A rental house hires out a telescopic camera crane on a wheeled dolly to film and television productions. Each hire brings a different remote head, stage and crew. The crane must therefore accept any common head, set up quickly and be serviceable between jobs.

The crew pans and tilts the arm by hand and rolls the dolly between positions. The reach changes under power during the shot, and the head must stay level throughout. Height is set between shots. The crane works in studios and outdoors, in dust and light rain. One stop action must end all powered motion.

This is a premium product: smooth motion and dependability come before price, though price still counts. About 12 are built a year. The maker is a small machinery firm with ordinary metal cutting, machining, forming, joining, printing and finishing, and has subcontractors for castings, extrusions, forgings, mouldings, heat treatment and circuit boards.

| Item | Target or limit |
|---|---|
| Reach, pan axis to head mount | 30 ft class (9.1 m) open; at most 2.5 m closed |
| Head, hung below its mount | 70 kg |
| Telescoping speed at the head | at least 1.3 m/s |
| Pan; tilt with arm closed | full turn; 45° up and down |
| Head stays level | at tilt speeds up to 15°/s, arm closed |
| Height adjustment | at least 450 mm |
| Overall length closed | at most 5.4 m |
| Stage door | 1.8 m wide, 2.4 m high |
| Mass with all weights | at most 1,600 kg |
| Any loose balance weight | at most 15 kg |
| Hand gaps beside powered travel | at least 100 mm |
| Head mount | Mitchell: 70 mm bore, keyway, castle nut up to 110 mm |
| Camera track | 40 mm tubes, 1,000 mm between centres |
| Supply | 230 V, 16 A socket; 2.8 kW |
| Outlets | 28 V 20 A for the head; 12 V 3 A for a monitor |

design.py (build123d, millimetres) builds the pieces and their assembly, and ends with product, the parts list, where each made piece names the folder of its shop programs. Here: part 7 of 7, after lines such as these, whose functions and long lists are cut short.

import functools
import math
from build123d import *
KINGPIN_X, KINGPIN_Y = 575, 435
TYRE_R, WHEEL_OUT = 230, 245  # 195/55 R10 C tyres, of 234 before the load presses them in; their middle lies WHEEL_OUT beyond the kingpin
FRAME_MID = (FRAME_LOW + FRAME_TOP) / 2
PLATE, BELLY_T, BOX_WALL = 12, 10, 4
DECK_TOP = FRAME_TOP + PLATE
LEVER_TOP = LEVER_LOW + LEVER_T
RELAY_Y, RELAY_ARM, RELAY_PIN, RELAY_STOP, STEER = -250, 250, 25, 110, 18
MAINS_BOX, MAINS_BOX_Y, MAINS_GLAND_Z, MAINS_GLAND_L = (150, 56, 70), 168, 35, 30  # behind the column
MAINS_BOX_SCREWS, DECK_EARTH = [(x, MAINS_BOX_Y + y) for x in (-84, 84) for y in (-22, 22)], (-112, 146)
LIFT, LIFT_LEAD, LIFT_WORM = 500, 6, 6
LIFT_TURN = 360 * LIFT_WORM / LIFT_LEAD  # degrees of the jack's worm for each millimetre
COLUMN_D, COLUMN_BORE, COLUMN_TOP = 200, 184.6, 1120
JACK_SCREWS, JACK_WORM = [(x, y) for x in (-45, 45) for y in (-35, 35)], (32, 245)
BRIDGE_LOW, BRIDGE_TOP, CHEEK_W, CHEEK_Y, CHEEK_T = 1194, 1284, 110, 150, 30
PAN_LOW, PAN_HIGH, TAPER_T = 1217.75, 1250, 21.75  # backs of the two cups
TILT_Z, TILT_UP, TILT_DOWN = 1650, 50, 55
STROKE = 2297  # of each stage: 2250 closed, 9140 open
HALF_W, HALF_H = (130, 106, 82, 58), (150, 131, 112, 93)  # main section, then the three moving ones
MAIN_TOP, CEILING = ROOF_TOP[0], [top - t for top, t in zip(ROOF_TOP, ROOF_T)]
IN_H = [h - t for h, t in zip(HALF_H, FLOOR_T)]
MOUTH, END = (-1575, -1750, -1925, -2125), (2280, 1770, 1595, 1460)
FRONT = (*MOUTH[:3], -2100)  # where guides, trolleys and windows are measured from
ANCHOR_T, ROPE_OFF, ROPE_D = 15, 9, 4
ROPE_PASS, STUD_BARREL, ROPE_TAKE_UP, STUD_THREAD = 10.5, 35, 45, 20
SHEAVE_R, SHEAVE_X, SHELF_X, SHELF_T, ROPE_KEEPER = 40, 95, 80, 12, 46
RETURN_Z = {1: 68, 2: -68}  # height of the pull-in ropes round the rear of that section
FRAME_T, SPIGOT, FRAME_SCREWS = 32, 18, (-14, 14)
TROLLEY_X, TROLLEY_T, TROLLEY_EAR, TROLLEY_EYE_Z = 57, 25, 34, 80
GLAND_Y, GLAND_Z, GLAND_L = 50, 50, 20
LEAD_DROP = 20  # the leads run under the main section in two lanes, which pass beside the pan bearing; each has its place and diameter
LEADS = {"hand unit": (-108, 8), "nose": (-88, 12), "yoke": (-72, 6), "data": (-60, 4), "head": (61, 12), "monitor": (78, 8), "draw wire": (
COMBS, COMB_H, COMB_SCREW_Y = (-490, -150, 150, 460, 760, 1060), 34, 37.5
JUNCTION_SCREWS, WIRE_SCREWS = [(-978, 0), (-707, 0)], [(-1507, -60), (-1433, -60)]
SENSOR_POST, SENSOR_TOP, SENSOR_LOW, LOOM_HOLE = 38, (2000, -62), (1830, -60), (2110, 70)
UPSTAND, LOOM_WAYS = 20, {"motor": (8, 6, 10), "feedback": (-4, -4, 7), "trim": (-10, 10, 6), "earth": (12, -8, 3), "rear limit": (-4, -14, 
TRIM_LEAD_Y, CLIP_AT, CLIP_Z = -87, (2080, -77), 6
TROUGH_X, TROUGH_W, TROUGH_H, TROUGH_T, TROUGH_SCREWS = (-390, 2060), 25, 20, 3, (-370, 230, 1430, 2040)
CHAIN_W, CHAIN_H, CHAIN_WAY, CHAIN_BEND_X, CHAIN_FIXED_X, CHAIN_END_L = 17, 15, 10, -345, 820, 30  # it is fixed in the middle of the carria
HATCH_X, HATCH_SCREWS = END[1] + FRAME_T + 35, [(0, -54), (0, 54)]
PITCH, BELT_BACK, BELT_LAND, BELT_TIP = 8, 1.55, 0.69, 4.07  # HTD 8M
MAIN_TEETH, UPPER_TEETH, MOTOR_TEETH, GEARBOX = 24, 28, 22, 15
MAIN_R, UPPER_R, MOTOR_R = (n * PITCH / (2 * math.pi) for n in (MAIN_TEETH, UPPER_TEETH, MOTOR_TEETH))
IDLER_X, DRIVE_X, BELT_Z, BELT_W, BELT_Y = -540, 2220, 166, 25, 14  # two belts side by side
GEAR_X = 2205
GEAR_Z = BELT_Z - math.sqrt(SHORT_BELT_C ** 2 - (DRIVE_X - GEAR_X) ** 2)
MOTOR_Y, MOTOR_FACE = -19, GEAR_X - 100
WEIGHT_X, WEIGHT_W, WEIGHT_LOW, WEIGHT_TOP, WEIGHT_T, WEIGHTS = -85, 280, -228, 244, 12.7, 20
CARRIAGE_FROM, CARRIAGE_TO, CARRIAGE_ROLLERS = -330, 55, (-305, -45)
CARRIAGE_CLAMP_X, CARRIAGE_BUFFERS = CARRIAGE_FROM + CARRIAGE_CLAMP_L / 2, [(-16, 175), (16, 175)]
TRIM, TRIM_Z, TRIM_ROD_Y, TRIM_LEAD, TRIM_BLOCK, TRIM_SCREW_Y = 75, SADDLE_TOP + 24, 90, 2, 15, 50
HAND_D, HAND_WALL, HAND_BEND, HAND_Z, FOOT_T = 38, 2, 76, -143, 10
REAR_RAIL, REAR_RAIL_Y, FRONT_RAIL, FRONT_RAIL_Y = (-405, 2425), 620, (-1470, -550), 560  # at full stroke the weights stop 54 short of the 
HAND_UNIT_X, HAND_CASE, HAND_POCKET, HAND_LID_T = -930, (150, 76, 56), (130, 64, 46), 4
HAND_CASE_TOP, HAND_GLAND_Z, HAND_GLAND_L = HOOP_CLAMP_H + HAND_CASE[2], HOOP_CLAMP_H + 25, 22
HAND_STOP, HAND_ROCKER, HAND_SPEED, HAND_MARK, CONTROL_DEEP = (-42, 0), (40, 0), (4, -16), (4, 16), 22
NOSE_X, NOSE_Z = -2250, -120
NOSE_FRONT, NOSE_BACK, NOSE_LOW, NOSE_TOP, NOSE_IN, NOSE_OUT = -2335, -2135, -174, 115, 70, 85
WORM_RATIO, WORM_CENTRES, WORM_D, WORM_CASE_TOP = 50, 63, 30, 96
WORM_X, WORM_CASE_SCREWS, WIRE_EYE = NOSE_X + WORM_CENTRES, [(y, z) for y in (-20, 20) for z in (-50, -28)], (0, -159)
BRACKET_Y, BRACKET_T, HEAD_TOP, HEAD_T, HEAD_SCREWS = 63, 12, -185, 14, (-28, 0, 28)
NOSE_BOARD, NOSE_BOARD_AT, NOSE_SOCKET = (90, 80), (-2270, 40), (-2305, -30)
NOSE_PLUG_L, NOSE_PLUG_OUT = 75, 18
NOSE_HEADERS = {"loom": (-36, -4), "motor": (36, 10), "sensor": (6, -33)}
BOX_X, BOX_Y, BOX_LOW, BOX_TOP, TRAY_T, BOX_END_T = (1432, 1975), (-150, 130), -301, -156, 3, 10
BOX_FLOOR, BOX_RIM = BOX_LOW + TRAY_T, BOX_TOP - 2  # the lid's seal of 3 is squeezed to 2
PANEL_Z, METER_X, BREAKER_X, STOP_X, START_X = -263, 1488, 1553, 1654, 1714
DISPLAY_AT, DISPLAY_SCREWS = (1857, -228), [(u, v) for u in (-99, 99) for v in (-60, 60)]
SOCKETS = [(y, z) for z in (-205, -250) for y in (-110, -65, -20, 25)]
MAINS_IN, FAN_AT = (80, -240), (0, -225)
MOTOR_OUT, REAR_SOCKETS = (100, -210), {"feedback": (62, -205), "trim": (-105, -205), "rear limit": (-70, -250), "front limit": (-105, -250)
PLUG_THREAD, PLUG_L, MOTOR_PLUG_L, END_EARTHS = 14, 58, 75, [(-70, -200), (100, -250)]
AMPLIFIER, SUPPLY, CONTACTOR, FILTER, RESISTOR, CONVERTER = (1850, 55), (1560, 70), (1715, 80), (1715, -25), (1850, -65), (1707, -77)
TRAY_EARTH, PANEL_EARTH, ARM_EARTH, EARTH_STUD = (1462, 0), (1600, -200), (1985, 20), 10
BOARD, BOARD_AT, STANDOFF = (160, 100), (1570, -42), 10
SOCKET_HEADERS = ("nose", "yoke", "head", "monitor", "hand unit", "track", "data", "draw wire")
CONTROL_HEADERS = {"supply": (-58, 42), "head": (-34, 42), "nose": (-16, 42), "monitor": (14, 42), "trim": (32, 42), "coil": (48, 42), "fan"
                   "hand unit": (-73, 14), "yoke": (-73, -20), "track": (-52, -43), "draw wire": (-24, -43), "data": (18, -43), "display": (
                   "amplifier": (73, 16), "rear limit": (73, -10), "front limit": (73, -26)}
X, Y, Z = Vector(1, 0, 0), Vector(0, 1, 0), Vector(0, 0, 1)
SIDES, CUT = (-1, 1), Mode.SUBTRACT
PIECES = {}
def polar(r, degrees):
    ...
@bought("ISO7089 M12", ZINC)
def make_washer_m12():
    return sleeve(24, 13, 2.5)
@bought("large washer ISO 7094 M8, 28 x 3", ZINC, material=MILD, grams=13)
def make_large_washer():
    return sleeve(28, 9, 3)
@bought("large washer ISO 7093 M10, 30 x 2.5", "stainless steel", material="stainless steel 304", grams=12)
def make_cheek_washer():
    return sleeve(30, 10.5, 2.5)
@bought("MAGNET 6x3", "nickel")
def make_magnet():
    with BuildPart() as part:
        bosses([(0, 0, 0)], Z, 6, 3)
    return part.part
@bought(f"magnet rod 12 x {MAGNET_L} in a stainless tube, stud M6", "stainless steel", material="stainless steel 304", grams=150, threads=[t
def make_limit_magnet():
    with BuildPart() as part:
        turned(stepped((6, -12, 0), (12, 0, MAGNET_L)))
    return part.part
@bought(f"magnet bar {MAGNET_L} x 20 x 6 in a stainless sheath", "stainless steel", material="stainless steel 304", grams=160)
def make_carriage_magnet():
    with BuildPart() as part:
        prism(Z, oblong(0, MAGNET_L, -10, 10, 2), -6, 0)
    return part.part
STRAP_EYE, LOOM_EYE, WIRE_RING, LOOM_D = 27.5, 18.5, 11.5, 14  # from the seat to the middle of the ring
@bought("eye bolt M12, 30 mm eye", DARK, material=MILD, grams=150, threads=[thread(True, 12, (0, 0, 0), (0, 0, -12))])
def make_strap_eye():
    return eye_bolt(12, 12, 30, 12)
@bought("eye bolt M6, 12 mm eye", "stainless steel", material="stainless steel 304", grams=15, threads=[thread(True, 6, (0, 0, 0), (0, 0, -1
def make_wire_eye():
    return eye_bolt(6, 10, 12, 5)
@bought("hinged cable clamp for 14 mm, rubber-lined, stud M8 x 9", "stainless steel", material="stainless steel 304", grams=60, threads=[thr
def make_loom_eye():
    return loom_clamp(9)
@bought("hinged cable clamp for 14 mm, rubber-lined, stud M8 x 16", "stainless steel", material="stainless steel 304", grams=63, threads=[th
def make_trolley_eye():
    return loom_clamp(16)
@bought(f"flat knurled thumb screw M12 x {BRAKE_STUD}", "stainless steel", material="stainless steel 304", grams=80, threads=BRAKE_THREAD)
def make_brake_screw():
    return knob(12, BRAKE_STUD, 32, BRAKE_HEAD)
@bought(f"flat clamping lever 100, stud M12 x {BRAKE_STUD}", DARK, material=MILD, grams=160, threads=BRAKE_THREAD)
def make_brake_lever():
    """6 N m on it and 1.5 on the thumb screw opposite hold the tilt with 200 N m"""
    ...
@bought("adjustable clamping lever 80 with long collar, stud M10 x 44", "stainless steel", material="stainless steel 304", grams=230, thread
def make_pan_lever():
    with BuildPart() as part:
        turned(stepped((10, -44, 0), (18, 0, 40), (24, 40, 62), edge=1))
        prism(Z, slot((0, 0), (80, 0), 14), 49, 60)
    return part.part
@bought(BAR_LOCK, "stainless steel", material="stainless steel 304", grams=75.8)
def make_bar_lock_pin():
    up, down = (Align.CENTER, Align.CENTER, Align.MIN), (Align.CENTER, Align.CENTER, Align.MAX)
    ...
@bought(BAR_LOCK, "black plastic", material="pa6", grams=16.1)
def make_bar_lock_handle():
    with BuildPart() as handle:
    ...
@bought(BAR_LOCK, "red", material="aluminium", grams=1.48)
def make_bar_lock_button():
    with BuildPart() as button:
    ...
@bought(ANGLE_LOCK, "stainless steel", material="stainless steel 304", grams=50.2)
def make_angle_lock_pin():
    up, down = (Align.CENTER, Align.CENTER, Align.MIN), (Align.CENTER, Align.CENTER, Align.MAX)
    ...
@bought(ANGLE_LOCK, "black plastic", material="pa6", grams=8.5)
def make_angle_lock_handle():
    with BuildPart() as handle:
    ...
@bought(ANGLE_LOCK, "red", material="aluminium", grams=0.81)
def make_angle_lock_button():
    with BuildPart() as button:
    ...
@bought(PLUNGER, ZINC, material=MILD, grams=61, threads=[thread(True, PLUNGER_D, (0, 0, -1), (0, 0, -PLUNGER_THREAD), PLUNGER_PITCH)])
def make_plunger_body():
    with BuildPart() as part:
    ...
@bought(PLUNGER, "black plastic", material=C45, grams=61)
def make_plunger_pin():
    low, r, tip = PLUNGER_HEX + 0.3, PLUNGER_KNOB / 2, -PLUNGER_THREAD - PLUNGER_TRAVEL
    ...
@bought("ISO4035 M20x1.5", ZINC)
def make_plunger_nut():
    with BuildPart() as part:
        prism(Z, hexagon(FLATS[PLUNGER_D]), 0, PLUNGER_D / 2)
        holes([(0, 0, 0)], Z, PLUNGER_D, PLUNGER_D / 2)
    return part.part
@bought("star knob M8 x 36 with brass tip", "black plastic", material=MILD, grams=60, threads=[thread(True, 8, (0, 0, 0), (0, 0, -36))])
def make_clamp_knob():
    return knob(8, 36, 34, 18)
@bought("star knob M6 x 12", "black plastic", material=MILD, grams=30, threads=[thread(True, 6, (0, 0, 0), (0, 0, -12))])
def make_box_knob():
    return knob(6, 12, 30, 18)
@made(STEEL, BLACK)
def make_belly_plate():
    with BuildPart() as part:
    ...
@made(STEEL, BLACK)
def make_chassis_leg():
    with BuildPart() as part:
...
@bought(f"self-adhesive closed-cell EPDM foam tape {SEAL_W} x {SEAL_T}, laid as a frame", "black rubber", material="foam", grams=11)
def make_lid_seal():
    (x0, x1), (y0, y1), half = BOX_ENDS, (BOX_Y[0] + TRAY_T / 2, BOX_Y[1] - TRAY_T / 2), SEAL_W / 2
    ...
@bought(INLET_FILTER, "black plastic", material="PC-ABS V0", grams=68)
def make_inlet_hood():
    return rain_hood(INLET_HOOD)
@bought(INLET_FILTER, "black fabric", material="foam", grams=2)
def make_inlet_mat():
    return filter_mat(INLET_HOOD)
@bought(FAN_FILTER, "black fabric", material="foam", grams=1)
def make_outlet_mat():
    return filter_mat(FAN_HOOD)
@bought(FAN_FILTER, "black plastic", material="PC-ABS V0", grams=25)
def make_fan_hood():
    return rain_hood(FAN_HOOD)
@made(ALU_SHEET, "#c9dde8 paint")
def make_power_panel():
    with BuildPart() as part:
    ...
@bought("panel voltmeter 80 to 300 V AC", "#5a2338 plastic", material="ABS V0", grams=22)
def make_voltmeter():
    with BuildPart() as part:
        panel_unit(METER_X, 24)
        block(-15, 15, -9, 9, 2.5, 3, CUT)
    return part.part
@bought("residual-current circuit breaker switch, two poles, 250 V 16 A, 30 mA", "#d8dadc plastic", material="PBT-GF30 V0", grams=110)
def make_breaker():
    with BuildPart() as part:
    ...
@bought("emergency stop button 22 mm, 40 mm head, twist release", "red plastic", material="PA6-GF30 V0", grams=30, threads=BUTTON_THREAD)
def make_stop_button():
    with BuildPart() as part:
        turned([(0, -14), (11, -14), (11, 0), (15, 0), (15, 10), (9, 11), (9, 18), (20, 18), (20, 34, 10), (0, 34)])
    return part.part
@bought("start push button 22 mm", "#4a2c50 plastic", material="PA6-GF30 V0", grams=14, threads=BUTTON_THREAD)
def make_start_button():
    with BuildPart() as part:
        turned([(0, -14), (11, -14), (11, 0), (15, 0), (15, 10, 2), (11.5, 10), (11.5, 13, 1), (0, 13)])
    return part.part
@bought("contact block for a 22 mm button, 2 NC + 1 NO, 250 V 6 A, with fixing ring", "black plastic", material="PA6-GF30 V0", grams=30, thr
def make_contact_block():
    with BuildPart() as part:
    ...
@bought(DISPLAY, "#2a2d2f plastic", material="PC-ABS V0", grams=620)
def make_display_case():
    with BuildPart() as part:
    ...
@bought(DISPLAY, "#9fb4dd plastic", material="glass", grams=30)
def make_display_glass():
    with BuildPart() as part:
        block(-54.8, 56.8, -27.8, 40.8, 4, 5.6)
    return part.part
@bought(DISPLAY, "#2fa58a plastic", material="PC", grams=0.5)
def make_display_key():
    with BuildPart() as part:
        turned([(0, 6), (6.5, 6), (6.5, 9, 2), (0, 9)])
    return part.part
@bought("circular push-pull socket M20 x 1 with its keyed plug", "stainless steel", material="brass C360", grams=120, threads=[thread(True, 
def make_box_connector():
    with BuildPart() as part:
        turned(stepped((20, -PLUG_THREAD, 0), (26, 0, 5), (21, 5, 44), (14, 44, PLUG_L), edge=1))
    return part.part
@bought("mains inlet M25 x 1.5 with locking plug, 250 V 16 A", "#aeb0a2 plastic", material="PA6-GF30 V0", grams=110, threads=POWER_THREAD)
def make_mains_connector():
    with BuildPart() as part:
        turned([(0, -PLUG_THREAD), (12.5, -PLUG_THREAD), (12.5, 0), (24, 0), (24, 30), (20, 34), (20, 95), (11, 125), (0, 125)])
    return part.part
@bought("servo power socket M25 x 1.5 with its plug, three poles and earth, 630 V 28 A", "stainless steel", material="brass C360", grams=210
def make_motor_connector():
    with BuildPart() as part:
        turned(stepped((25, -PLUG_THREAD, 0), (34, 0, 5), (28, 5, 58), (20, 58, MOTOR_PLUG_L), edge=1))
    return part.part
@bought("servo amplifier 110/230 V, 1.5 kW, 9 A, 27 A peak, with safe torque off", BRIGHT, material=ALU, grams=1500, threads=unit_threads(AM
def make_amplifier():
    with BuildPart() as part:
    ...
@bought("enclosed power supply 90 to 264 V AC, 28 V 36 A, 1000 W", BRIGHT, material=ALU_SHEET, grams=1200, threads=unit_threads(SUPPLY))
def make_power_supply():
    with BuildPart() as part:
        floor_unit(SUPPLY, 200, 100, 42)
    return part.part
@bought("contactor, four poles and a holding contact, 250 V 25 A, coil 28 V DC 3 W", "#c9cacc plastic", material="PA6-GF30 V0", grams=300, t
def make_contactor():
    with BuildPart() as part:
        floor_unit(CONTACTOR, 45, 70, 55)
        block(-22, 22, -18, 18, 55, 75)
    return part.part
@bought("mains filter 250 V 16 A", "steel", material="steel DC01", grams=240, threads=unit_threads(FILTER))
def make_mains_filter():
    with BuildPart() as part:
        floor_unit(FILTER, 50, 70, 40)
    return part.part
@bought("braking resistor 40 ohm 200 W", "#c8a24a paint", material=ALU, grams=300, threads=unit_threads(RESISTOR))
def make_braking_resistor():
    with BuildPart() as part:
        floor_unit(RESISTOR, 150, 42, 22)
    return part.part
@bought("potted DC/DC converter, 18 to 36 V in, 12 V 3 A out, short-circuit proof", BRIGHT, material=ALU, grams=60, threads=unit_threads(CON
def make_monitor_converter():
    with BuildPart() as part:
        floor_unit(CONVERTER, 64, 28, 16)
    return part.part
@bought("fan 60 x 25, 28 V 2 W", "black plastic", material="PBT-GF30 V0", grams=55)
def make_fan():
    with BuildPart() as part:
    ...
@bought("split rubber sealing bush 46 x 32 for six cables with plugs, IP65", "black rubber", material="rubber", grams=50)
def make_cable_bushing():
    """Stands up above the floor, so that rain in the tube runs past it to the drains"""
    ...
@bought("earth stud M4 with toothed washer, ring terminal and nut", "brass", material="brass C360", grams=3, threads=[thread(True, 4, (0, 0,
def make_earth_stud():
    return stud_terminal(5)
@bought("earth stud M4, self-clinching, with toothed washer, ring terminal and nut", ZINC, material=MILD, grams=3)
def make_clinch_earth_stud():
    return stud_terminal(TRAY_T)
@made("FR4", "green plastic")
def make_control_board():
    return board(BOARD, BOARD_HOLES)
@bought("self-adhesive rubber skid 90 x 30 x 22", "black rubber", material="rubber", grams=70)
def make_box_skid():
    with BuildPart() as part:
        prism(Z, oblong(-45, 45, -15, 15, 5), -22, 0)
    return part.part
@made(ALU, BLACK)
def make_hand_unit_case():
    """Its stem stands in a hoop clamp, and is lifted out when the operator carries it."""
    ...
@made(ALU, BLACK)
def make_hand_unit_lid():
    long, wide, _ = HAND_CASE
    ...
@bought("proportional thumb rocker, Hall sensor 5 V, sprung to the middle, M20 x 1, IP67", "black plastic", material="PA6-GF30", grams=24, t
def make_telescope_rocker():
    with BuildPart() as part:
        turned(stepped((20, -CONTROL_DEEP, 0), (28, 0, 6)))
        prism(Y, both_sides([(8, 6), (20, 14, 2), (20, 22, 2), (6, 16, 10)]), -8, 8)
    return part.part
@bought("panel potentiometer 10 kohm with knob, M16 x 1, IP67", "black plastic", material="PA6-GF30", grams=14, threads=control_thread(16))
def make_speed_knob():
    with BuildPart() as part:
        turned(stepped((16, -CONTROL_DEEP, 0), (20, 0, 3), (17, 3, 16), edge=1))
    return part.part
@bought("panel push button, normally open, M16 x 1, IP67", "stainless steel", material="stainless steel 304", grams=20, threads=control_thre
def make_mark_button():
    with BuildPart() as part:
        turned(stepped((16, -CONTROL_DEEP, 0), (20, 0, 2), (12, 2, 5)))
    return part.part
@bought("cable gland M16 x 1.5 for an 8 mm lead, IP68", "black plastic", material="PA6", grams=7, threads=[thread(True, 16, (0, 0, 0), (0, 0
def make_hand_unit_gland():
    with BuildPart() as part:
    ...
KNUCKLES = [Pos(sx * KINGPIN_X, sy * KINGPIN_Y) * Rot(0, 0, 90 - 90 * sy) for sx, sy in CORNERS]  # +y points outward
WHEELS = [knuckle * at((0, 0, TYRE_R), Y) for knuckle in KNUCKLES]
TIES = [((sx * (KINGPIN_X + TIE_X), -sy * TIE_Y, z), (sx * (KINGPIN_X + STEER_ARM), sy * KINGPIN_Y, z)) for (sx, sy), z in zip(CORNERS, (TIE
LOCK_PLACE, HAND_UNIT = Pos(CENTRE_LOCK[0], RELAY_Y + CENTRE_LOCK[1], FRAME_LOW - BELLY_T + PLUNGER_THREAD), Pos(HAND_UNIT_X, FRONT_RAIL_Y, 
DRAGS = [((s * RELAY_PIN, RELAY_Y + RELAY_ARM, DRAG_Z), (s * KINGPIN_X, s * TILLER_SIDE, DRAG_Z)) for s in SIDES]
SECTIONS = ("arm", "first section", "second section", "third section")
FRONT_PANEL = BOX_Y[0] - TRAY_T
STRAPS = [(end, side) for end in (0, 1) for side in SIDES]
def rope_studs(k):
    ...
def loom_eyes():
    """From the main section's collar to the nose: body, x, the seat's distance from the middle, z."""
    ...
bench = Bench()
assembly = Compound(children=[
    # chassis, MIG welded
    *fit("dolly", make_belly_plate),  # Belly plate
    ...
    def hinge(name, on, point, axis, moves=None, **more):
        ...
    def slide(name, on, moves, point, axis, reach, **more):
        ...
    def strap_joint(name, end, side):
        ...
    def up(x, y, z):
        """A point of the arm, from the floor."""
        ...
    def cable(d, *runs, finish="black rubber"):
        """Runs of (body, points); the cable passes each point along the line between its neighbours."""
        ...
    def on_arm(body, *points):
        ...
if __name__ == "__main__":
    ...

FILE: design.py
    joints = [
        hinge("steer", "dolly", (0, RELAY_Y, LEVER_TOP), Z, "relay", range=[-STEER, STEER]),
        *[hinge(f"tiller {k + 1}", "dolly", (s * KINGPIN_X, 0, LEVER_TOP), Z) for k, s in enumerate(SIDES)],
        *[hinge(f"knuckle {k + 1}", "dolly", (*tuple(place.position)[:2], FRAME_MID), Z) for k, place in enumerate(KNUCKLES)],
        *[hinge(f"tie rod {k + 1}", f"tiller {k // 2 + 1}", ends[0], Z) for k, ends in enumerate(TIES)],
        *[hinge(f"coupling rod {k + 1}", "relay", ends[0], Z) for k, ends in enumerate(DRAGS)],
        *[hinge(f"wheel {k + 1}", f"knuckle {k + 1}", (place * Pos(0, 0, WHEEL_OUT)).position, Y) for k, place in enumerate(WHEELS)],
        slide("lift", "dolly", "ram", (0, 0, COLUMN_TOP), Z, (0, LIFT)),
        hinge("lift spindle", "dolly", (0, 0, FRAME_MID), Z),
        hinge("lift worm", "dolly", (JACK_WORM[0], 0, JACK_WORM[1]), Y, range=[0, LIFT * LIFT_TURN], holds_by=["Lift worm-1", "Lift gearbox-1"]),
        hinge("pan", "ram", (0, 0, PAN_HIGH), Z, "yoke", holds_by=["Pan collar-1", "Pan post-1"]),  # no slip ring: the crew leads the mains cord round
        # the ends of the tilt need the column up and the arm across the dolly, or it meets the floor and the push bars
        hinge("tilt", "yoke", (0, 0, TILT_Z), Y, "arm", range=[-TILT_DOWN, TILT_UP], after={"lift worm": LIFT * LIFT_TURN, "pan": 90}, holds_by=["Brake pad-1", "Cradle plate-2"]),
        slide("telescope", "arm", SECTIONS[1], up(MOUTH[0], 0, 0), -X, (0, STROKE)),
        slide("second stage", SECTIONS[1], SECTIONS[2], up(MOUTH[1], 0, 0), -X, (0, STROKE)),
        slide("third stage", SECTIONS[2], SECTIONS[3], up(MOUTH[2], 0, 0), -X, (0, STROKE)),
        *[slide(f"trolley {k}", SECTIONS[k], f"trolley {k}", up(FRONT[k] + TROLLEY_X, 0, 0), X, (0, STROKE / 2)) for k in (1, 2, 3)],
        slide("carriage", "arm", "carriage", up(WEIGHT_X, 0, RAIL_TOP), X, (0, STROKE)),
        slide("trim", "carriage", "trim weight", up(WEIGHT_X, 0, TRIM_Z), X, (-TRIM, TRIM)),
        hinge("trim screw", "carriage", up(TRIM_ENDS[0], 0, TRIM_Z), X),
        hinge("drive shaft", "arm", up(DRIVE_X, 0, BELT_Z), Y),
        hinge("idler", "arm", up(IDLER_X, 0, BELT_Z), Y),
        hinge("gearbox output", "arm", up(GEAR_X, 0, GEAR_Z), Y),
        hinge("rotor", "arm", up(MOTOR_FACE, MOTOR_Y, GEAR_Z), X),
        hinge("level", SECTIONS[3], up(NOSE_X, 0, NOSE_Z), Y, "head", range=[-TILT_UP, TILT_DOWN]),
        hinge("worm", SECTIONS[3], up(WORM_X, 0, NOSE_Z), Z),
        *bench.rollers("Mouth roller", "Mouth roller core"),
        *bench.rollers("Carriage roller", "Carriage roller stud"),
        *bench.rollers("Small roller", "Small roller stud"),
        *bench.rollers("Hold down roller", "Hold down stud"),
        *bench.rollers("Trolley wheel", "Trolley wheel stud"),
        *bench.rollers("Track wheel", "Track wheel bush"),
        *bench.rollers("Sheave", "Sheave pin"),
        *[strap_joint(f"strap {k + 1}", *strap) for k, strap in enumerate(STRAPS)],
    ]

    def pull_out(k, s):
        """From behind section k, round the sheave at its mouth, to the rear of the next one."""
        y, x = s * rope_y(k), MOUTH[k] + SHEAVE_X
        start, end = (rope_studs(tube)[0].position.X - STUD_BARREL for tube in (k - 1, k + 1))
        return cable(ROPE_D, on_arm(SECTIONS[k - 1], (start, y, SHEAVE_R, *-X)),
                     on_arm(SECTIONS[k], *[(x - u, y, v, -v, 0, -u) for v, u in (polar(SHEAVE_R, a) for a in range(0, 181, 45))]),
                     on_arm(SECTIONS[k + 1], (end, y, -SHEAVE_R, *X)), finish="stainless steel")

    def pull_in(k, s):
        """From the mouth of the section outside k, round the sheave behind k, to the rear of the next one."""
        y, x, z = s * (rope_y(k - 1) - SHEAVE_R), END[k] + SHELF_X, RETURN_Z[k]
        return cable(ROPE_D, on_arm(SECTIONS[k - 1], (MOUTH[k - 1] + 50 + ROPE_TAKE_UP + STUD_BARREL, s * rope_y(k - 1), z, *X)),
                     on_arm(SECTIONS[k], *[(x + u, y + s * v, z, v, -s * u, 0) for v, u in (polar(SHEAVE_R, a) for a in range(0, 181, 45))]),
                     on_arm(SECTIONS[k + 1], (END[k + 1] + FRAME_T + STUD_BARREL, s * return_y(k), z, *-X)), finish="stainless steel")

    def festoon(s):
        """The runs of a loom from the junction box through all the clamps on that side."""
        eyes = [(body, x, s * (y + LOOM_EYE), z) for body, x, y, z in loom_eyes()]
        runs = [on_arm("arm", (JUNCTION_SCREWS[0][0] + 10 - GLAND_L, s * GLAND_Y, GLAND, *-X), (-1100, s * 125, -205), (-1230, s * 153, -115), (-1400, s * 155, 10), (-1510, s * 158, 100))]
        for (a, xa, ya, za), (b, xb, yb, zb), low in zip(eyes, eyes[1:], LOOP_LOW):
            x, out = max((xa + xb) / 2, MOUTH[3] + 95), s * 16
            runs += [on_arm(a, (xa, ya, za, *-X), (xa - 48, ya + out / 2, za - 70, *-Z), (x + 15, ya + out, low + 270), (x + 90, ya + out, low + 100, *-Z), (x + 30, ya + out, low + 4, -1, 0, -0.36)),
                     on_arm(b, (x - 30, ya + out / 2, low + 4, -1, 0, 0.36), (x - 90, ya, low + 100, *Z), (x - 15, (ya + yb) / 2, low + 270), (xb + 48, yb, zb - 70, *Z))]
        return *runs, on_arm(SECTIONS[3], (*eyes[-1][1:], *-X), (-2140, s * 96, 74))

    def under_arm(lead, to, *on):
        """A lead from its plug on the control box forward along its lane as far as x = to, and on through more points."""
        (v, z), (y, d) = SOCKETS[SOCKET_HEADERS.index(lead)], LEADS[lead]
        return d, on_arm("arm", (BOX_X[0] - PLUG_L, v, z, *-X), (1270, (v + y) / 2, z + 3), (1130, y, UNDER, *-X), (to, y, UNDER, *-X), *on)

    def bushing(lead, way):
        """Both ends of that lead's hole."""
        u, v, _ = LOOM_WAYS[lead]
        return [(LOOM_HOLE[0] + u, LOOM_HOLE[1] + v, z, *way) for z in sorted((BOX_TOP, UPSTAND - IN_H[0]), reverse=way.Z < 0)]

    def jumper(d, a, b, top, **more):
        """Inside the control box: from terminal to terminal, over the units at that height."""
        lift = lambda p, q: (p[0] + 6 * d * p[3] + 0.2 * (q[0] - p[0]), p[1] + 6 * d * p[4] + 0.2 * (q[1] - p[1]), top)
        return cable(d, on_arm("arm", a, lift(a, b), lift(b, a), (*b[:3], *-Vector(b[3:]))), **more)

    def terminal(unit, u, v, high):
        return unit[0] + u, unit[1] + v, BOX_FLOOR + high, *Z

    def on_board(header):
        return terminal(BOARD_AT, *CONTROL_HEADERS[header], STANDOFF + 1.6)

    def behind_panel(x, deep, z=0):
        return x, FRONT_PANEL + deep, PANEL_Z + z, *Y

    def nose_header(header):
        u, v = NOSE_HEADERS[header]
        return NOSE_BOARD_AT[0] + u, NOSE_IN - STANDOFF - 1.6, NOSE_BOARD_AT[1] + v, *Y

    def rear_plug(lead, way):
        """Where that lead enters its plug behind the control box."""
        return BOX_X[1] + PLUG_L, *REAR_SOCKETS[lead], *way

    def rear_socket(lead):
        return BOX_X[1] - PLUG_THREAD, *REAR_SOCKETS[lead], *-X

    def mains_gland(side):
        return side * (MAINS_BOX[0] / 2 + MAINS_GLAND_L), MAINS_BOX_Y, DECK_TOP + MAINS_GLAND_Z, *X

    def coil(x, y, r, turns):
        """The supply cord's spare length, laid on the chassis; it winds down, and leaves toward -y."""
        return [(x + u, y + v, DECK_TOP + 8 + 15 * (turns - a / 360), -v, u, 0) for a in range(90, 360 * turns + 1, 90) for u, v in [polar(r, a + 180)]]

    def hand_cores(place, count, deep=CONTROL_DEEP):
        """In the hand unit, side by side from its gland to the foot of a control."""
        ends = lambda v: ((HAND_POCKET[0] / 2, v, HAND_GLAND_Z, *-X), (place[0], place[1] + v, HAND_CASE_TOP + HAND_LID_T - deep, *(Z if deep == CONTROL_DEEP else -X)))
        return [cable(1.5, on_arm("arm", *[(*(HAND_UNIT * Pos(*p[:3])).position, *p[3:]) for p in ends(2 * k - count + 1)])) for k in range(count)]

    UNDER, GLAND, LOOP_LOW = -HALF_H[0] - LEAD_DROP, -HALF_H[0] - GLAND_Z, (-455, -465, -460, -460, -460, -460)
    junction_in = lambda y: (JUNCTION_SCREWS[1][0] - 10 + GLAND_L, y, GLAND, *-X)
    LAST_COMB, MAINS_LANE = COMBS[0] - 10, LEADS["mains"][0]

    # Supply rails
    #   230 V 16 A   mains plug > cord 3 x 2.5 > the dolly's mains box with a 30 mA trip > cord to the arm > inlet > two-pole breaker > filter; the earth core goes to studs on the deck, the tray, the panel and the arm, and on through the motor lead
    #   230 V  9 A   filter > contactor > servo amplifier (27 A peak) > motor lead 4 x 1.5; the braking resistor hangs on its DC link
    #    28 V 36 A   filter > power supply > control board: 20 A through the board's stop relay and the far loom to the camera head, 9 A to the nose, 2 A to the trim, 2 A for the monitor's converter, display, fan and coil
    #    12 V  3 A   control board > monitor converter > monitor socket
    #     5 V  1 A   on each board, for the controller, the encoders and the hand unit
    # Drives, brakes and sensors
    #   telescope motor 1.5 kW        servo amplifier, motor lead from its plug behind the box through the main section's floor
    #   its encoder and brake 0.6 A   servo amplifier and its brake output, feedback lead
    #   nose motor 28 V, 9 A peak     bridge on the nose board, which measures and limits its current; near loom 4 x 1.5 + 2 pairs, by the junction box
    #   inclinometer, nose encoder    nose board, RS-485 and A/B
    #   trim servo 28 V 2 A           its own driver; fused output and RS-485 of the control board, lead in the energy chain on the roof
    #   pan, tilt, draw-wire encoders control board, line receivers; the first two by the yoke's box
    #   two limit sensors             control board, normally closed; for the last 150 of the stroke the telescope only crawls toward that end
    #   stop buttons                  the box's and the hand unit's, in series, feed the coils of the contactor and of the head's relay on the control board, and the amplifier's safe torque off: either sets the brake and cuts telescope, nose, trim and camera head
    #   start button                  across the contactor's holding contact
    #   hand unit                     control board, by a lead of seven cores: 5 V, ground, rocker, speed knob, mark button, and two for its stop button
    #   fan, display                  control board
    cables = [
        *[rope(k, s) for rope in (pull_out, pull_in) for k in (1, 2) for s in SIDES],
        # the main belts' steel cords, from the clamp on the first section round the drive pulley to the carriage
        cable(1, on_arm(SECTIONS[1], (HATCH_X, BELT_Y, BELT_Z - MAIN_R, *X)), on_arm("drive shaft", (DRIVE_X, BELT_Y, BELT_Z - MAIN_R, *X)), finish="steel"),
        cable(1, on_arm(SECTIONS[1], (HATCH_X, -BELT_Y, BELT_Z - MAIN_R, *X)), on_arm("arm", *[(DRIVE_X + u, -BELT_Y, BELT_Z - v, v, 0, u) for v, u in (polar(MAIN_R, a) for a in range(0, 181, 45))]),
              on_arm("carriage", (CARRIAGE_CLAMP_X, -BELT_Y, BELT_Z + MAIN_R, *-X)), finish="steel"),
        # looms to the nose and to the camera head, whose lead hangs free
        cable(LOOM_D, *festoon(-1), on_arm(SECTIONS[3], (-2168, -103, 28), (NOSE_SOCKET[0] + NOSE_PLUG_L, -NOSE_OUT - NOSE_PLUG_OUT, NOSE_SOCKET[1], *-X))),
        cable(LOOM_D, *festoon(1), on_arm(SECTIONS[3], (-2168, 102, 20), (-2168, 104, -120), (-2190, 100, -400), (-2165, 100, -620), (-2205, 100, -790))),
        cable(*under_arm("nose", LAST_COMB, (-560, -68, -176), (-640, -52, -197), junction_in(-GLAND_Y))),
        cable(*under_arm("head", LAST_COMB, junction_in(0))),
        cable(*under_arm("monitor", LAST_COMB, (-570, 66, -180), junction_in(GLAND_Y))),
        cable(*under_arm("draw wire", LAST_COMB, (-565, 73, -160, *-X), (-640, 86, -162), (-720, 92, UNDER, *-X), (-1020, 92, UNDER, *-X), (-1250, -30, UNDER), (WIRE_SCREWS[1][0] - 22, -48, UNDER - 3, *-X))),
        cable(1, on_arm("arm", (-1490, WIRE_SCREWS[0][1], -222 - PLATE)), on_arm(SECTIONS[3], (NOSE_BACK + WIRE_RING + 8, *WIRE_EYE)), finish="steel"),
        # the hand unit's lead, whose spare length is hanked on the near front handrail
        cable(*under_arm("hand unit", LAST_COMB, (-540, -140, -195), (-575, -260, -250), (-665, -470, -190), (-680, -570, -108), (-700, -600, -160), (-790, -570, -300), (-850, -560, -325),
                         (-865, -550, -265), (-770, -515, -170), (-715, -560, -112), (-725, -604, -165), (-780, -590, -315), (-815, -575, -350), (-835, -560, -290), (-790, -520, -175), (-750, -560, -112), (-755, -600, -170),
                         (-735, -540, -250), (-680, -330, -262), (-660, -100, -232, *Y), (-660, 150, -232, *Y), (-680, 430, -170), (-745, 550, -100),
                         (HAND_UNIT_X + HAND_CASE[0] / 2 + HAND_GLAND_L, FRONT_RAIL_Y, HAND_Z + HAND_GLAND_Z, *-X))),
        *hand_cores(HAND_ROCKER, 3), *hand_cores(HAND_SPEED, 3), *hand_cores(HAND_MARK, 2), *hand_cores((HAND_STOP[0] + 14, HAND_STOP[1]), 2, 35),
        # mains: the slack of the cord to the arm lies on the front of the chassis, and lasts for full lift and tilt with a turn of pan each way
        cable(14, on_arm("arm", (BOX_X[0] - 125, *MAINS_IN, *-X), (1200, 94, -210), (1090, MAINS_LANE, UNDER, *-X), (-205, MAINS_LANE, UNDER, *-X), (-283, 90, -245), (-290, -20, -450)),
              ("dolly", (-305, -95, 980), (-340, -100, 740), (-325, -100, 560), (-350, -130, 390), (-365, -225, 320), (-445, -275, 310, *-X), (-510, -190, 306, *Y), (-510, 190, 306, *Y),
               (-455, 280, 308), (-370, 262, 306), (-270, 200, 318), (-185, MAINS_BOX_Y + 4, 340), mains_gland(-1))),
        cable(14, ("dolly", mains_gland(1), *coil(260, 255, 85, 3), (MAINS_PLUG[0], 130, DECK_TOP + 10, *-Y), (*MAINS_PLUG, DECK_TOP + 18, *-Y))),
        cable(3, ("dolly", (-MAINS_BOX[0] / 2, DECK_EARTH[1] + 3, DECK_TOP + 58, *-X), (*DECK_EARTH, DECK_TOP + EARTH_STUD, *-Z)), finish="green and yellow plastic"),
        cable(3, on_arm("arm", (BOX_X[0] + 14, MAINS_IN[0] - 5, MAINS_IN[1], *X), (1466, 40, -236, *-Y), (*TRAY_EARTH, BOX_FLOOR + EARTH_STUD, *-Z)), finish="green and yellow plastic"),
        cable(3, on_arm("arm", (*TRAY_EARTH, BOX_FLOOR + EARTH_STUD, *Z), (1500, -70, -205), (PANEL_EARTH[0], BOX_Y[0] + EARTH_STUD, PANEL_EARTH[1], *-Y)), finish="green and yellow plastic"),
        cable(3, on_arm("arm", (*TRAY_EARTH, BOX_FLOOR + EARTH_STUD, *Z), (1475, 5, -215), (1540, 12, -172, *X), (1800, -30, -172), (BOX_X[1] - BOX_END_T - EARTH_STUD, *END_EARTHS[0], *X)), finish="green and yellow plastic"),
        cable(3, on_arm("arm", (BOX_X[1] + EARTH_STUD, *END_EARTHS[1], *X), (2100, 74, -226), *bushing("earth", Z), (2098, 44, -102), (2015, 22, -112), (*ARM_EARTH, EARTH_STUD - IN_H[0], *-Z)), finish="green and yellow plastic"),
        # pan and tilt encoders
        cable(4, ("yoke", (18, 0, BRIDGE_TOP + 10, *X), (50, -2, 1286), (60, -12, 1250, *-Z), (60, -55, 1205, *-Y), (62, -125, 1205, *-Y), (83, -160, 1248, *Z))),
        cable(4, ("yoke", (18, -CHEEK_Y - CHEEK_T - 10, TILT_Z, *X), (62, -190, 1610), (68, -172, 1450), (83, -164, 1340, *-Z))),
        cable(*under_arm("yoke", 140, (75, -76, -190), (85, -92, -235)), ("yoke", (190, -105, 1385), (235, -150, 1300), (185, -164, 1250), (111, -164, 1275, *-X))),
        # data lead down the column, for a track encoder or a recorder
        cable(*under_arm("data", 445, (330, -64, -230)), ("dolly", (160, -150, 1150), (245, -130, 900), (255, -120, 640), (290, -170, 370), (245, -168, 318), (190, -160, DECK_TOP + 2, *-X))),
        # trim servo, through the energy chain
        cable(6, on_arm("arm", rear_plug("trim", X), (2085, -62, -226), (2098, 40, -222), *bushing("trim", Z), (2096, 92, -50), (2096, 62, 24), (2130, -35, 66), (2168, -63, 135, *Z), (2142, -76, 172),
                        (CLIP_AT[0] + 10, TRIM_LEAD_Y, MAIN_TOP + CLIP_Z, *-X), (TROUGH_X[1] - 60, TRIM_LEAD_Y, MAIN_TOP + CLIP_Z, *-X), (CHAIN_FIXED_X + CHAIN_END_L, TRIM_LEAD_Y, CHAIN_LOW, *-X)),
              on_arm("carriage", *[(CHAIN_BEND_X - u, TRIM_LEAD_Y, CHAIN_MID - v, -v, 0, u) for v, u in (polar(CHAIN_R, a) for a in range(0, 181, 45))],
                     (CARRIAGE_FROM + CHAIN_END_L, TRIM_LEAD_Y, CHAIN_HIGH, *X), (TRIM_ENDS[0] - 42, -55, TRIM_Z - 6, *Y), (TRIM_ENDS[0] - 42, -21, TRIM_Z - 6, *Y))),
        # telescope motor, its brake and encoder, and the limit sensors; each lead has a drip loop and a plug behind the control box
        cable(10, on_arm("arm", (BOX_X[1] + MOTOR_PLUG_L, *MOTOR_OUT, *X), *bushing("motor", Z), (2092, 92, -70), (2038, 98, -53, *-X), (MOTOR_FACE - 110, MOTOR_Y + 64, GEAR_Z, *-Y)), finish="orange rubber"),
        cable(7, on_arm("arm", rear_plug("feedback", X), *bushing("feedback", Z), (2080, 72, -88), (2000, 104, -84, *-X), (1962, 88, -62), (MOTOR_FACE - 150, MOTOR_Y + 64, GEAR_Z, *-Y)), finish="grey rubber"),
        cable(3, on_arm("arm", (SENSOR_LOW[0] + 18, SENSOR_LOW[1], 3.5 - IN_H[0], *X), (1890, -57, -140), (2010, -20, -137), (2076, 34, -106), *bushing("rear limit", -Z), (2104, 20, -245), (2080, -52, -258), rear_plug("rear limit", -X))),
        cable(3, on_arm("arm", (SENSOR_TOP[0] + 18, SENSOR_TOP[1], MAIN_TOP + SENSOR_POST + 3.5, *X), (2060, -58, 170), (2138, -56, 166), (2162, -56, 135, *-Z), (2120, -34, 45), (2082, 44, 6), (2090, 60, -60),
                        *bushing("front limit", -Z), (2116, 20, -256), (2090, -84, -266), rear_plug("front limit", -X))),
        # inside the control box
        jumper(8, (BOX_X[0] + 14, *MAINS_IN, *X), behind_panel(BREAKER_X - 10, 46, 10), -200),
        jumper(8, behind_panel(BREAKER_X + 10, 46, 10), terminal(FILTER, -10, -22, 40), -210),
        jumper(3, behind_panel(BREAKER_X, 46, -6), behind_panel(METER_X, 24), -230),
        jumper(7, terminal(FILTER, 10, 22, 40), terminal(CONTACTOR, 10, -27, 55), -205),
        jumper(7, terminal(CONTACTOR, 10, 27, 55), terminal(AMPLIFIER, -65, 45.5, 75), -185),
        jumper(6, terminal(FILTER, -10, 22, 40), terminal(SUPPLY, 88, -20, 42), -215),
        jumper(5, terminal(AMPLIFIER, 20, -58.5, 75), terminal(RESISTOR, 50, 0, 22), -200),
        jumper(10, terminal(SUPPLY, -80, -35, 42), on_board("supply"), -225, finish="red rubber"),
        jumper(3, on_board("stop"), behind_panel(STOP_X, 48), -235),
        jumper(3, behind_panel(START_X + 8, 48, 8), terminal(CONTACTOR, -14, -27, 55), -195),
        jumper(3, terminal(CONTACTOR, -14, 27, 55), on_board("coil"), -190),
        jumper(4, on_board("amplifier"), terminal(AMPLIFIER, -65, -45.5, 75), -195),
        jumper(4, on_board("display"), (DISPLAY_AT[0] - 60, BOX_Y[0] + 34, DISPLAY_AT[1], *Y), -205),
        jumper(3, on_board("fan"), (BOX_X[1] - BOX_END_T - 25, FAN_AT[0] - 27, FAN_AT[1] + 15, *-X), -180),
        *[cable(9 if header == "head" else 4, on_arm("arm", on_board(header), (BOX_X[0] + PLUG_THREAD, *socket, *-X))) for header, socket in zip(SOCKET_HEADERS[1:3], SOCKETS[1:])],
        jumper(4, on_board("monitor"), terminal(CONVERTER, -28, 4, 16), -244),
        jumper(4, terminal(CONVERTER, -28, -4, 16), (BOX_X[0] + PLUG_THREAD, *SOCKETS[3], *X), -196),
        *[jumper(4, on_board(header), (BOX_X[0] + PLUG_THREAD, *socket, *X), -228) for header, socket in zip(SOCKET_HEADERS[4:], SOCKETS[4:])],
        jumper(8, on_board("nose"), terminal(CONTACTOR, 0, -27, 55), -208),
        jumper(8, terminal(CONTACTOR, 0, 27, 55), (BOX_X[0] + 14, *SOCKETS[0], *X), -176),
        jumper(4, on_board("trim"), terminal(CONTACTOR, -7, -27, 55), -215),
        jumper(4, terminal(CONTACTOR, -7, 27, 55), rear_socket("trim"), -186),
        *[jumper(3, on_board(lead), rear_socket(lead), -226) for lead in ("rear limit", "front limit")],
        cable(10, on_arm("arm", terminal(AMPLIFIER, -15, 45.5, 75), (1880, 100, -178, *X), (BOX_X[1] - PLUG_THREAD, *MOTOR_OUT, *X)), finish="orange rubber"),
        cable(7, on_arm("arm", terminal(AMPLIFIER, 15, 6.5, 75), (1900, 62, -188, *X), (BOX_X[1] - PLUG_THREAD, *REAR_SOCKETS["feedback"], *X)), finish="grey rubber"),
        # inside the nose
        cable(6, on_arm(SECTIONS[3], (NOSE_SOCKET[0], -NOSE_IN, NOSE_SOCKET[1], *Y), (-2303, 10, 0), nose_header("loom"))),
        cable(5, on_arm(SECTIONS[3], (WORM_X - 22, 0, NOSE_Z + WORM_CASE_TOP + 114, *-X), (-2238, 25, 80), nose_header("motor"))),
        cable(4, on_arm("head", (NOSE_X - 15, 46, NOSE_Z - 119, *-X), (-2302, 43, -212)), on_arm(SECTIONS[3], (-2312, 42, -110), (-2292, 38, -25), nose_header("sensor"))),
    ]

    product = {
        "name": "Scorpio 30 telescopic camera crane on its dolly",
        "yearly": 12,

        "pieces": PIECES,
        "bodies": bench.bodies,
        "joins": [*bench.joins, *[[f"{pin}-{k}", f"Bar fork-{2 * k}", "snap"] for pin in ("Bar lock pin", "Angle lock pin") for k in (1, 2)]],
        "joints": joints,
        "stops": [
            *[{"joint": "tilt", "at": angle, "between": [f"Cradle plate-{plate}", f"Tilt buffer-{buffer}"]}
              for angle, plate, buffer in ((TILT_UP, 2, 2), (TILT_UP, 1, 3), (-TILT_DOWN, 2, 1), (-TILT_DOWN, 1, 4))],
            {"joint": "lift", "at": LIFT, "between": ["Lift nut-1", "Lift spindle-1"]},
            {"joint": "lift", "at": 0, "between": ["Lift nut-1", "Lift gearbox-1"]},
            {"joint": "telescope", "at": STROKE, "between": ["First rear frame-1", "End buffer-1"]},
            {"joint": "telescope", "at": 0, "between": ["First rear frame-1", "Rear buffer-1"]},
            {"joint": "carriage", "at": 0, "between": ["Carriage buffer-1", "Idler foot-1"]},
            {"joint": "carriage", "at": STROKE, "between": ["Carriage buffer-3", "Carriage stop-1"]},
        ],
        "loops": [
            *[{"between": [f"tie rod {k + 1}", f"knuckle {k + 1}"], "at": list(ends[1]), "axis": list(Z)} for k, ends in enumerate(TIES)],
            *[{"between": [f"coupling rod {k + 1}", f"tiller {k + 1}"], "at": list(ends[1]), "axis": list(Z)} for k, ends in enumerate(DRAGS)],
        ],
        "couples": [
            {"follows": "lift spindle", "drive": "lift worm", "ratio": -1 / LIFT_WORM, "between": ["Lift spindle-1", "Lift worm-1"], "unit": True},
            {"follows": "lift", "drive": "lift spindle", "ratio": -LIFT_LEAD / 360, "between": ["Lift nut-1", "Lift spindle-1"], "unit": True},
            {"follows": "second stage", "drive": "telescope", "ratio": 1, "cable": True},
            {"follows": "third stage", "drive": "second stage", "ratio": 1, "cable": True},
            {"follows": "carriage", "drive": "telescope", "ratio": 1, "cable": True},
            {"follows": "drive shaft", "drive": "telescope", "ratio": 360 / (MAIN_TEETH * PITCH), "cable": True},
            {"follows": "idler", "drive": "drive shaft", "between": ["Idler pulley-1", "Main pulley-1"], "belt": "Main belt-1"},
            {"follows": "gearbox output", "drive": "drive shaft", "between": ["Motor pulley-1", "Upper pulley-1"], "belt": "Short belt-1"},
            {"follows": "rotor", "drive": "gearbox output", "ratio": GEARBOX, "between": ["Gearbox input-1", "Gearbox output-1"], "unit": True},
            # a trolley has no drive of its own: the loom drags it along, and it stands midway only at the ends of the stroke
            *[{"follows": f"trolley {k + 1}", "drive": stage, "ratio": 0.5, "cable": True} for k, stage in enumerate(("telescope", "second stage", "third stage"))],
            {"follows": "trim screw", "drive": "trim", "ratio": -360 / TRIM_LEAD, "between": ["Trim screw-1", "Trim nut-1"], "unit": True},
            {"follows": "worm", "drive": "level", "ratio": WORM_RATIO, "between": ["Worm-1", "Worm wheel-1"], "unit": True},
        ],
        "drives": [
            # 4.9 N m x 15 x 28 / 22 x 0.92 on a pitch radius of 30.6; 3000 rpm give 500 mm/s a stage, 1.5 m/s at the nose.
            {"joint": "telescope", "by": ["Servo motor-1", "Servo rotor-1"], "rated": 2800, "peak": 4400, "speed": 500, "brake": True},
            # 5.6 N m x 50 x 0.42; a level head of 70 kg, 50 off centre, asks 35. It has no brake: the worm locks itself
            {"joint": "level", "by": ["Nose motor-1", "Nose motor shaft-1"], "rated": 117, "peak": 200, "speed": 20, "brake": True},
            # 0.3 N m on a lead of 2 x 0.3, against 60 N at full tilt. It has no brake: the screw locks itself
            {"joint": "trim", "by": ["Trim motor-1", "Trim screw-1"], "rated": 280, "peak": 400, "speed": 15, "brake": True},
        ],
        # Balance. Open against closed: the carriage weighs 344 kg and three times the head, which for 70 kg is 35 plates and seven small weights.
        # Closed: the two sliding weights trim heads of 16 to 28 kg; each 10 kg above that takes one tail weight, five in all for 70 kg.
        # With no head the arm is tail-heavy, and the straps hold it: the brakes hold a balanced arm only.
        "tools": [{"on": "Head plate-1", "at": list(up(NOSE_X, 0, NOSE_Z + HEAD_TOP - HEAD_T)), "payload_kg": 70}],
        "rolls": {"along": [1, 0, 0], "wheels": [[f"wheel {k}", f"Tyre-{k}"] for k in range(1, 5)]},
        "cables": cables,
        # These are screwed together, and their dowel holes then reamed through both
        "tolerances": {"together": [["Main web", "Cradle plate"], ["Yoke cheek", "Tilt stop"], ["End plate", "Near drive cheek"], ["End plate", "Far drive cheek"]]},
        "order": bench.order,
        "show": [
            {"move": {"roll": -300, "steer": 8}, "seconds": 0.7},
            {"move": {f"strap {k}.slide": STRAP_OFF for k in range(1, 5)}, "seconds": 0.3},
            {"move": {f"strap {k}.turn": 90 for k in range(1, 5)}, "seconds": 0.4},
            {"move": {"lift worm": 400 * LIFT_TURN, "steer": 0}, "seconds": 0.8},
            {"move": {"tilt": 25, "level": -25, "telescope": 1500, "trim": 40}, "seconds": 1.8},
            {"move": {"pan": 35, "telescope": STROKE}, "seconds": 1.4},
            {"move": {"pan": -20, "tilt": -8, "level": 8, "telescope": 900, "trim": -20}, "seconds": 1.8},
            {"move": {"pan": 0, "tilt": 0, "level": 0, "telescope": 0, "trim": 0}, "seconds": 1},
        ],
        "spec": {"grams": 1390000, "volts": 230, "watts": 2800},
    }
